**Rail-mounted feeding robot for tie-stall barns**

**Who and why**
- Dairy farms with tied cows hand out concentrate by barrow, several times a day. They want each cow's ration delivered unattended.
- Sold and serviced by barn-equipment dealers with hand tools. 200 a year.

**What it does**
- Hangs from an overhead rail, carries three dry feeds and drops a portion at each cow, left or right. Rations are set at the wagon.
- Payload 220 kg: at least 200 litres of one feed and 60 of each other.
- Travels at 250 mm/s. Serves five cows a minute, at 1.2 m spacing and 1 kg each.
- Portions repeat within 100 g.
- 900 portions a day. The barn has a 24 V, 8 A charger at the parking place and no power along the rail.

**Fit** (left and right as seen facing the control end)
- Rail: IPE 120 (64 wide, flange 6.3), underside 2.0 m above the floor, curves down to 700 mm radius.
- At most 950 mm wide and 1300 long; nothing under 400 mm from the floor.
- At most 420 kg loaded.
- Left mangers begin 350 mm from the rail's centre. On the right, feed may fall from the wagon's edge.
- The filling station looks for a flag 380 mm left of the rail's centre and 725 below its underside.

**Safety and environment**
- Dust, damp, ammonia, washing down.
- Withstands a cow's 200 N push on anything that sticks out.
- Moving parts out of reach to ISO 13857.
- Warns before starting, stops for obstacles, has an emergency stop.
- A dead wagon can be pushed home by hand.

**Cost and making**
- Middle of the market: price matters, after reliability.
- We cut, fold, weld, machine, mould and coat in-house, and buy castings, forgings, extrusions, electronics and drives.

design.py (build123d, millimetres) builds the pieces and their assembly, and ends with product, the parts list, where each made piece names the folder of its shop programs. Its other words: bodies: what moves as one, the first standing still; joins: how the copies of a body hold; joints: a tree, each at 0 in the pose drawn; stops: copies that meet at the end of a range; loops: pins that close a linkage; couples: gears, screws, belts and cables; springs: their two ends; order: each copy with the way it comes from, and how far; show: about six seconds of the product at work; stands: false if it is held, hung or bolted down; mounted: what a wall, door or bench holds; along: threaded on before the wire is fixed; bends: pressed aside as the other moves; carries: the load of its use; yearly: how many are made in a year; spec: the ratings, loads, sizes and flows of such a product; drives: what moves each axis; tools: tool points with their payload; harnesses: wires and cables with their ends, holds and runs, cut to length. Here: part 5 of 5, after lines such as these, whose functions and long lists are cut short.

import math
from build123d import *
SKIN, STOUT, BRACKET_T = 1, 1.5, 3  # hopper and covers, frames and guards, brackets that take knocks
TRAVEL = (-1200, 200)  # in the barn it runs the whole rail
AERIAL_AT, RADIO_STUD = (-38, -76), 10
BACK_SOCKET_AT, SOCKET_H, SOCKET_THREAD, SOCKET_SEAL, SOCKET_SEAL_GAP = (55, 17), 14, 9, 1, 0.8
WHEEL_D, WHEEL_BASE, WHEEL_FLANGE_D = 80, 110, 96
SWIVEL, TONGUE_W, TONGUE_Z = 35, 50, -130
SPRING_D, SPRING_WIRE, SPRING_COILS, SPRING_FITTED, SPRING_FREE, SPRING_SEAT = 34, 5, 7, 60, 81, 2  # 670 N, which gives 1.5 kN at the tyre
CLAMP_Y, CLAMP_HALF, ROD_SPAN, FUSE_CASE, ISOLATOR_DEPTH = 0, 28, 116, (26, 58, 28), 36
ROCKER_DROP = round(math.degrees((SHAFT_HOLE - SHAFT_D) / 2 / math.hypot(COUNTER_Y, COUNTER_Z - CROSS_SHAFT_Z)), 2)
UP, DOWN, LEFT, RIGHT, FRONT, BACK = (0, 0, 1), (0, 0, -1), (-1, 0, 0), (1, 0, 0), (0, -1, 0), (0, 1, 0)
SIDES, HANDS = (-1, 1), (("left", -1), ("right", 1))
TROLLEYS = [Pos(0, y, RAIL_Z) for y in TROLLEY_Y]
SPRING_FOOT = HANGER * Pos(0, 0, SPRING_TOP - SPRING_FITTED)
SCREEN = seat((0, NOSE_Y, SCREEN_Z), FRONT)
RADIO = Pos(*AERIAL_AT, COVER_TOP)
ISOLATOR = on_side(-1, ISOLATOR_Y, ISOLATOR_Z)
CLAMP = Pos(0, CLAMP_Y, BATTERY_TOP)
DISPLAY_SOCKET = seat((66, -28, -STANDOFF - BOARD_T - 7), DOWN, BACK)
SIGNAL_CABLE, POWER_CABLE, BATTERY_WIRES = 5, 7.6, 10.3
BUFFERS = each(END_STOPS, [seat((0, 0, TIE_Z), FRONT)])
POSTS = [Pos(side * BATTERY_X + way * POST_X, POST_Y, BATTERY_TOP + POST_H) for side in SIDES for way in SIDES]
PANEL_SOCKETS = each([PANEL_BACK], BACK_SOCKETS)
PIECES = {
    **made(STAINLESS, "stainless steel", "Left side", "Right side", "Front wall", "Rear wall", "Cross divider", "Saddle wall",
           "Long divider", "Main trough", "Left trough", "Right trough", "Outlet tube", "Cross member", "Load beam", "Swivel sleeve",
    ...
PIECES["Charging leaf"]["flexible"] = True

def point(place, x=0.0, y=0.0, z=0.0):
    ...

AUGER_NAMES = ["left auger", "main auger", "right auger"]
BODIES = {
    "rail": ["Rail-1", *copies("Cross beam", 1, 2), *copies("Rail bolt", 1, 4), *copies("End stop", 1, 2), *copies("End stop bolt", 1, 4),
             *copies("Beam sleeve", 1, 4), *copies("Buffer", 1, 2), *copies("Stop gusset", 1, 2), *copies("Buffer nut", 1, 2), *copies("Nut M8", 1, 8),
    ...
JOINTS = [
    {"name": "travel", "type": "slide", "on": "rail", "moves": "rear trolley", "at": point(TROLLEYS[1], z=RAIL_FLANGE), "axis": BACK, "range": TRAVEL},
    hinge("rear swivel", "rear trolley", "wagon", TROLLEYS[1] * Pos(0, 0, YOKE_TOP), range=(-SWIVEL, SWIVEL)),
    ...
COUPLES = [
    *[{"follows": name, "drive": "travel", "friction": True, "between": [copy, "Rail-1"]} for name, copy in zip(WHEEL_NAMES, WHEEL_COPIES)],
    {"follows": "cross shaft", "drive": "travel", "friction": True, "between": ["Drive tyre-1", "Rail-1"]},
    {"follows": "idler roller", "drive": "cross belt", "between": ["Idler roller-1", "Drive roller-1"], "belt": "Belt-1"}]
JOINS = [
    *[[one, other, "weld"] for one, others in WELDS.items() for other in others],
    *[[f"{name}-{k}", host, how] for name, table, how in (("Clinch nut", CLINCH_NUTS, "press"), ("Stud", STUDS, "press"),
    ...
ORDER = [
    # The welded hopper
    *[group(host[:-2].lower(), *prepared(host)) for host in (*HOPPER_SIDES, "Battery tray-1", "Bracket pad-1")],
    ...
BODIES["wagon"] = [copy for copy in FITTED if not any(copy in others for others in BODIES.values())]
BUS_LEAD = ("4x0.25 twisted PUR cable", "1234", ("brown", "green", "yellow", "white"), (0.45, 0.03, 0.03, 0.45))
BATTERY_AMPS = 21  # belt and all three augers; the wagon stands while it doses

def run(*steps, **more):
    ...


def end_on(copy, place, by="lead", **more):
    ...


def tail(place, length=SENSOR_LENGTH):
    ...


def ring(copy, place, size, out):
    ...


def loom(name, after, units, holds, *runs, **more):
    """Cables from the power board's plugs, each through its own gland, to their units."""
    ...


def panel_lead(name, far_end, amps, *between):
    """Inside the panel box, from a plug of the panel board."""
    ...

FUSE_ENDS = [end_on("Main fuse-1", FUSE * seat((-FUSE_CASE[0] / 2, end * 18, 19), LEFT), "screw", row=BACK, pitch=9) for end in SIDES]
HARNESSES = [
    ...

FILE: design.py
    loom("Battery loom", "Clamp nut-1",
         {"battery": ring("Battery-2", POSTS[3], 6, BACK), "fuse": FUSE_ENDS[1],
          "isolator": end_on("Isolator-1", tail(ISOLATOR, SKIN + ISOLATOR_DEPTH), "screw", row=BACK, pitch=16)},
         {"fork": {"at": point(CLAMP, -150, 45, 22), "along": LEFT}},
         ("battery gland", 255, (20, -30, 660), (95, -25, 625), "battery"),
         ("battery gland", 225, (-25, -5, 655), (-90, 35, 632), "fork"),
         ("fuse", 145, "fork"),
         ("fork", 210, (-205, 55, 590), (-200, 75, 525), "isolator"),
         wires=[["FUSED", "fuse.1", "isolator.1", "6 mm2 flex red", BATTERY_AMPS], ["+BAT", "isolator.2", "battery plug.1", "6 mm2 flex red", BATTERY_AMPS],
                ["GND", "battery.1", "battery plug.2", "6 mm2 flex black", BATTERY_AMPS], ["FUSED", "battery plug.3", "fuse.2", "6 mm2 flex orange", 8]]),
    loom("Panel link", "Clamp nut-1", {"panel": end_on("Panel socket-1", PANEL_SOCKETS[0] * Pos(0, 0, SOCKET_H), "M12 4", keyed="A-coded")}, {},
         ("panel gland", 400, (15, -45, 660), (120, -80, 645), (190, -100, 695), "panel")),
    {"name": "Radio cable", "after": "Thin nut-1",
     "ends": {"radio": end_on("Radio-1", tail(RADIO, RADIO_STUD)),
              "socket": end_on("Panel socket-2", PANEL_SOCKETS[1] * Pos(0, 0, SOCKET_H), "M12 4", keyed="B-coded", fitted_in_place=True)},
     "runs": [run("radio", 250, (-70, -74, 905), (-165, -80, 905), (-192, -95, 878), "socket")],
     "cables": [{"kind": BUS_LEAD[0], "d": SIGNAL_CABLE, "from": "radio", "to": "socket", "amps": 0.06}]},
    panel_lead("link", end_on("Panel socket-1", tail(PANEL_SOCKETS[0], SOCKET_THREAD)), 0.45, 145, (40, -94, 700), (35, -96, 738)),
    panel_lead("display", end_on("Display-1", SCREEN * DISPLAY_SOCKET, "JST XH 4", row=UP), 0.3, 80, (55, -93, 795)),
    panel_lead("radio", end_on("Panel socket-2", tail(PANEL_SOCKETS[1], SOCKET_THREAD)), 0.06, 150, (-45, -94, 790), (-45, -96, 840))]

FEED_KG = 220
STALL = 1200  # from cow to cow

product = {
    "name": "Rail-hung concentrate feeding robot",
    "yearly": 200,
    "pieces": PIECES,
    "bodies": BODIES,
    "joins": JOINS,
    "joints": JOINTS,
    "couples": COUPLES,
    "loops": [{"between": ["rail", "front trolley"], "type": "slot", "along": BACK, "at": point(TROLLEYS[0], y=end * WHEEL_BASE / 2), "axis": UP} for end in SIDES],
    "stops": [{"joint": "travel", "at": TRAVEL[0], "between": ["Spacer-2", "Buffer-1"]},
              {"joint": "travel", "at": TRAVEL[1], "between": ["Spacer-3", "Buffer-2"]},
              {"joint": "rocker", "at": 0, "between": ["Drive tyre-1", "Rail-1"]},
              {"joint": "rocker", "at": ROCKER_DROP, "between": ["Cross shaft-1", "Trolley plate-4"]},
              {"joint": "rear swivel", "at": SWIVEL, "between": ["Swivel stop-2", "Trolley plate-3"]},
              {"joint": "rear swivel", "at": -SWIVEL, "between": ["Swivel stop-2", "Trolley plate-4"]},
              {"joint": "front swivel", "at": SWIVEL, "between": ["Swivel stop-1", "Trolley plate-2"]},
              {"joint": "front swivel", "at": -SWIVEL, "between": ["Swivel stop-1", "Trolley plate-1"]}],
    "springs": [{"copy": "Drive spring-1", "from": ["rear trolley", point(SPRING_FOOT)], "to": ["rocker", point(SPRING_FOOT, z=SPRING_FITTED)]}],
    "bends": [["Whisker-1", "Marker-1"], *[[f"Charging leaf-{k}", f"Charging shoe-{k}"] for k in (1, 2)]],
    # Full or empty, the tyre grips with 450 N on a dusty rail (friction 0.3) and 750 N on a clean one.
    # The board stops the drive when its current shows 150 N more than the run needs
    "drives": [{"joint": "travel", "by": ["Travel gearmotor-1", "Travel gearmotor output-1"], "rated": 350, "peak": 700, "speed": 250},
               *[{"joint": name, "by": [f"Dosing gearmotor-{k}", f"Dosing gearmotor output-{k}"], "rated": 6, "peak": 15, "speed": 600}
                 for k, name in enumerate(AUGER_NAMES, 1)],
               {"joint": "cross belt", "by": ["Belt gearmotor-1", "Belt gearmotor output-1"], "rated": 1.8, "peak": 4, "speed": 1500}],
    "tools": [{"on": "Main trough-1", "at": point(Pos(0, 560, 620)), "payload_kg": FEED_KG}],
    "carries": [{"on": ["Main trough-1", "Left trough-1", "Right trough-1"], "newtons": 10 * FEED_KG}],
    "harnesses": HARNESSES,
    "order": ORDER,
    "show": [{"move": {"cross belt": 1440, "main auger": 570, "left auger": -360}, "seconds": 1, "steady": True},
             {"move": {"travel": -STALL}, "seconds": 4.8, "steady": True},
             {"move": {"cross belt": 2880, "main auger": 1140, "right auger": -360}, "seconds": 1, "steady": True}],
    "stands": False,
    "mounted": ["Cross beam-1", "Cross beam-2"],
    # 110 kg of wagon, 38 kg of batteries, and 46 kg of rail, cross beams and end stops; the watts of belt, three augers and logic
    "spec": {"grams": 194000, "volts": 24, "watts": 490,
             "loads": [{"on": "Reader shield-1", "newtons": 200, "way": BACK}, {"on": "Emergency stop box-1", "newtons": 200, "way": BACK},
                       {"on": "Spout-1", "newtons": 200, "way": BACK}, {"on": "Spout-1", "newtons": 200, "way": RIGHT},
                       {"on": "End stop-2", "newtons": 3200, "way": BACK, "at": point(BUFFERS[1])}]},
}
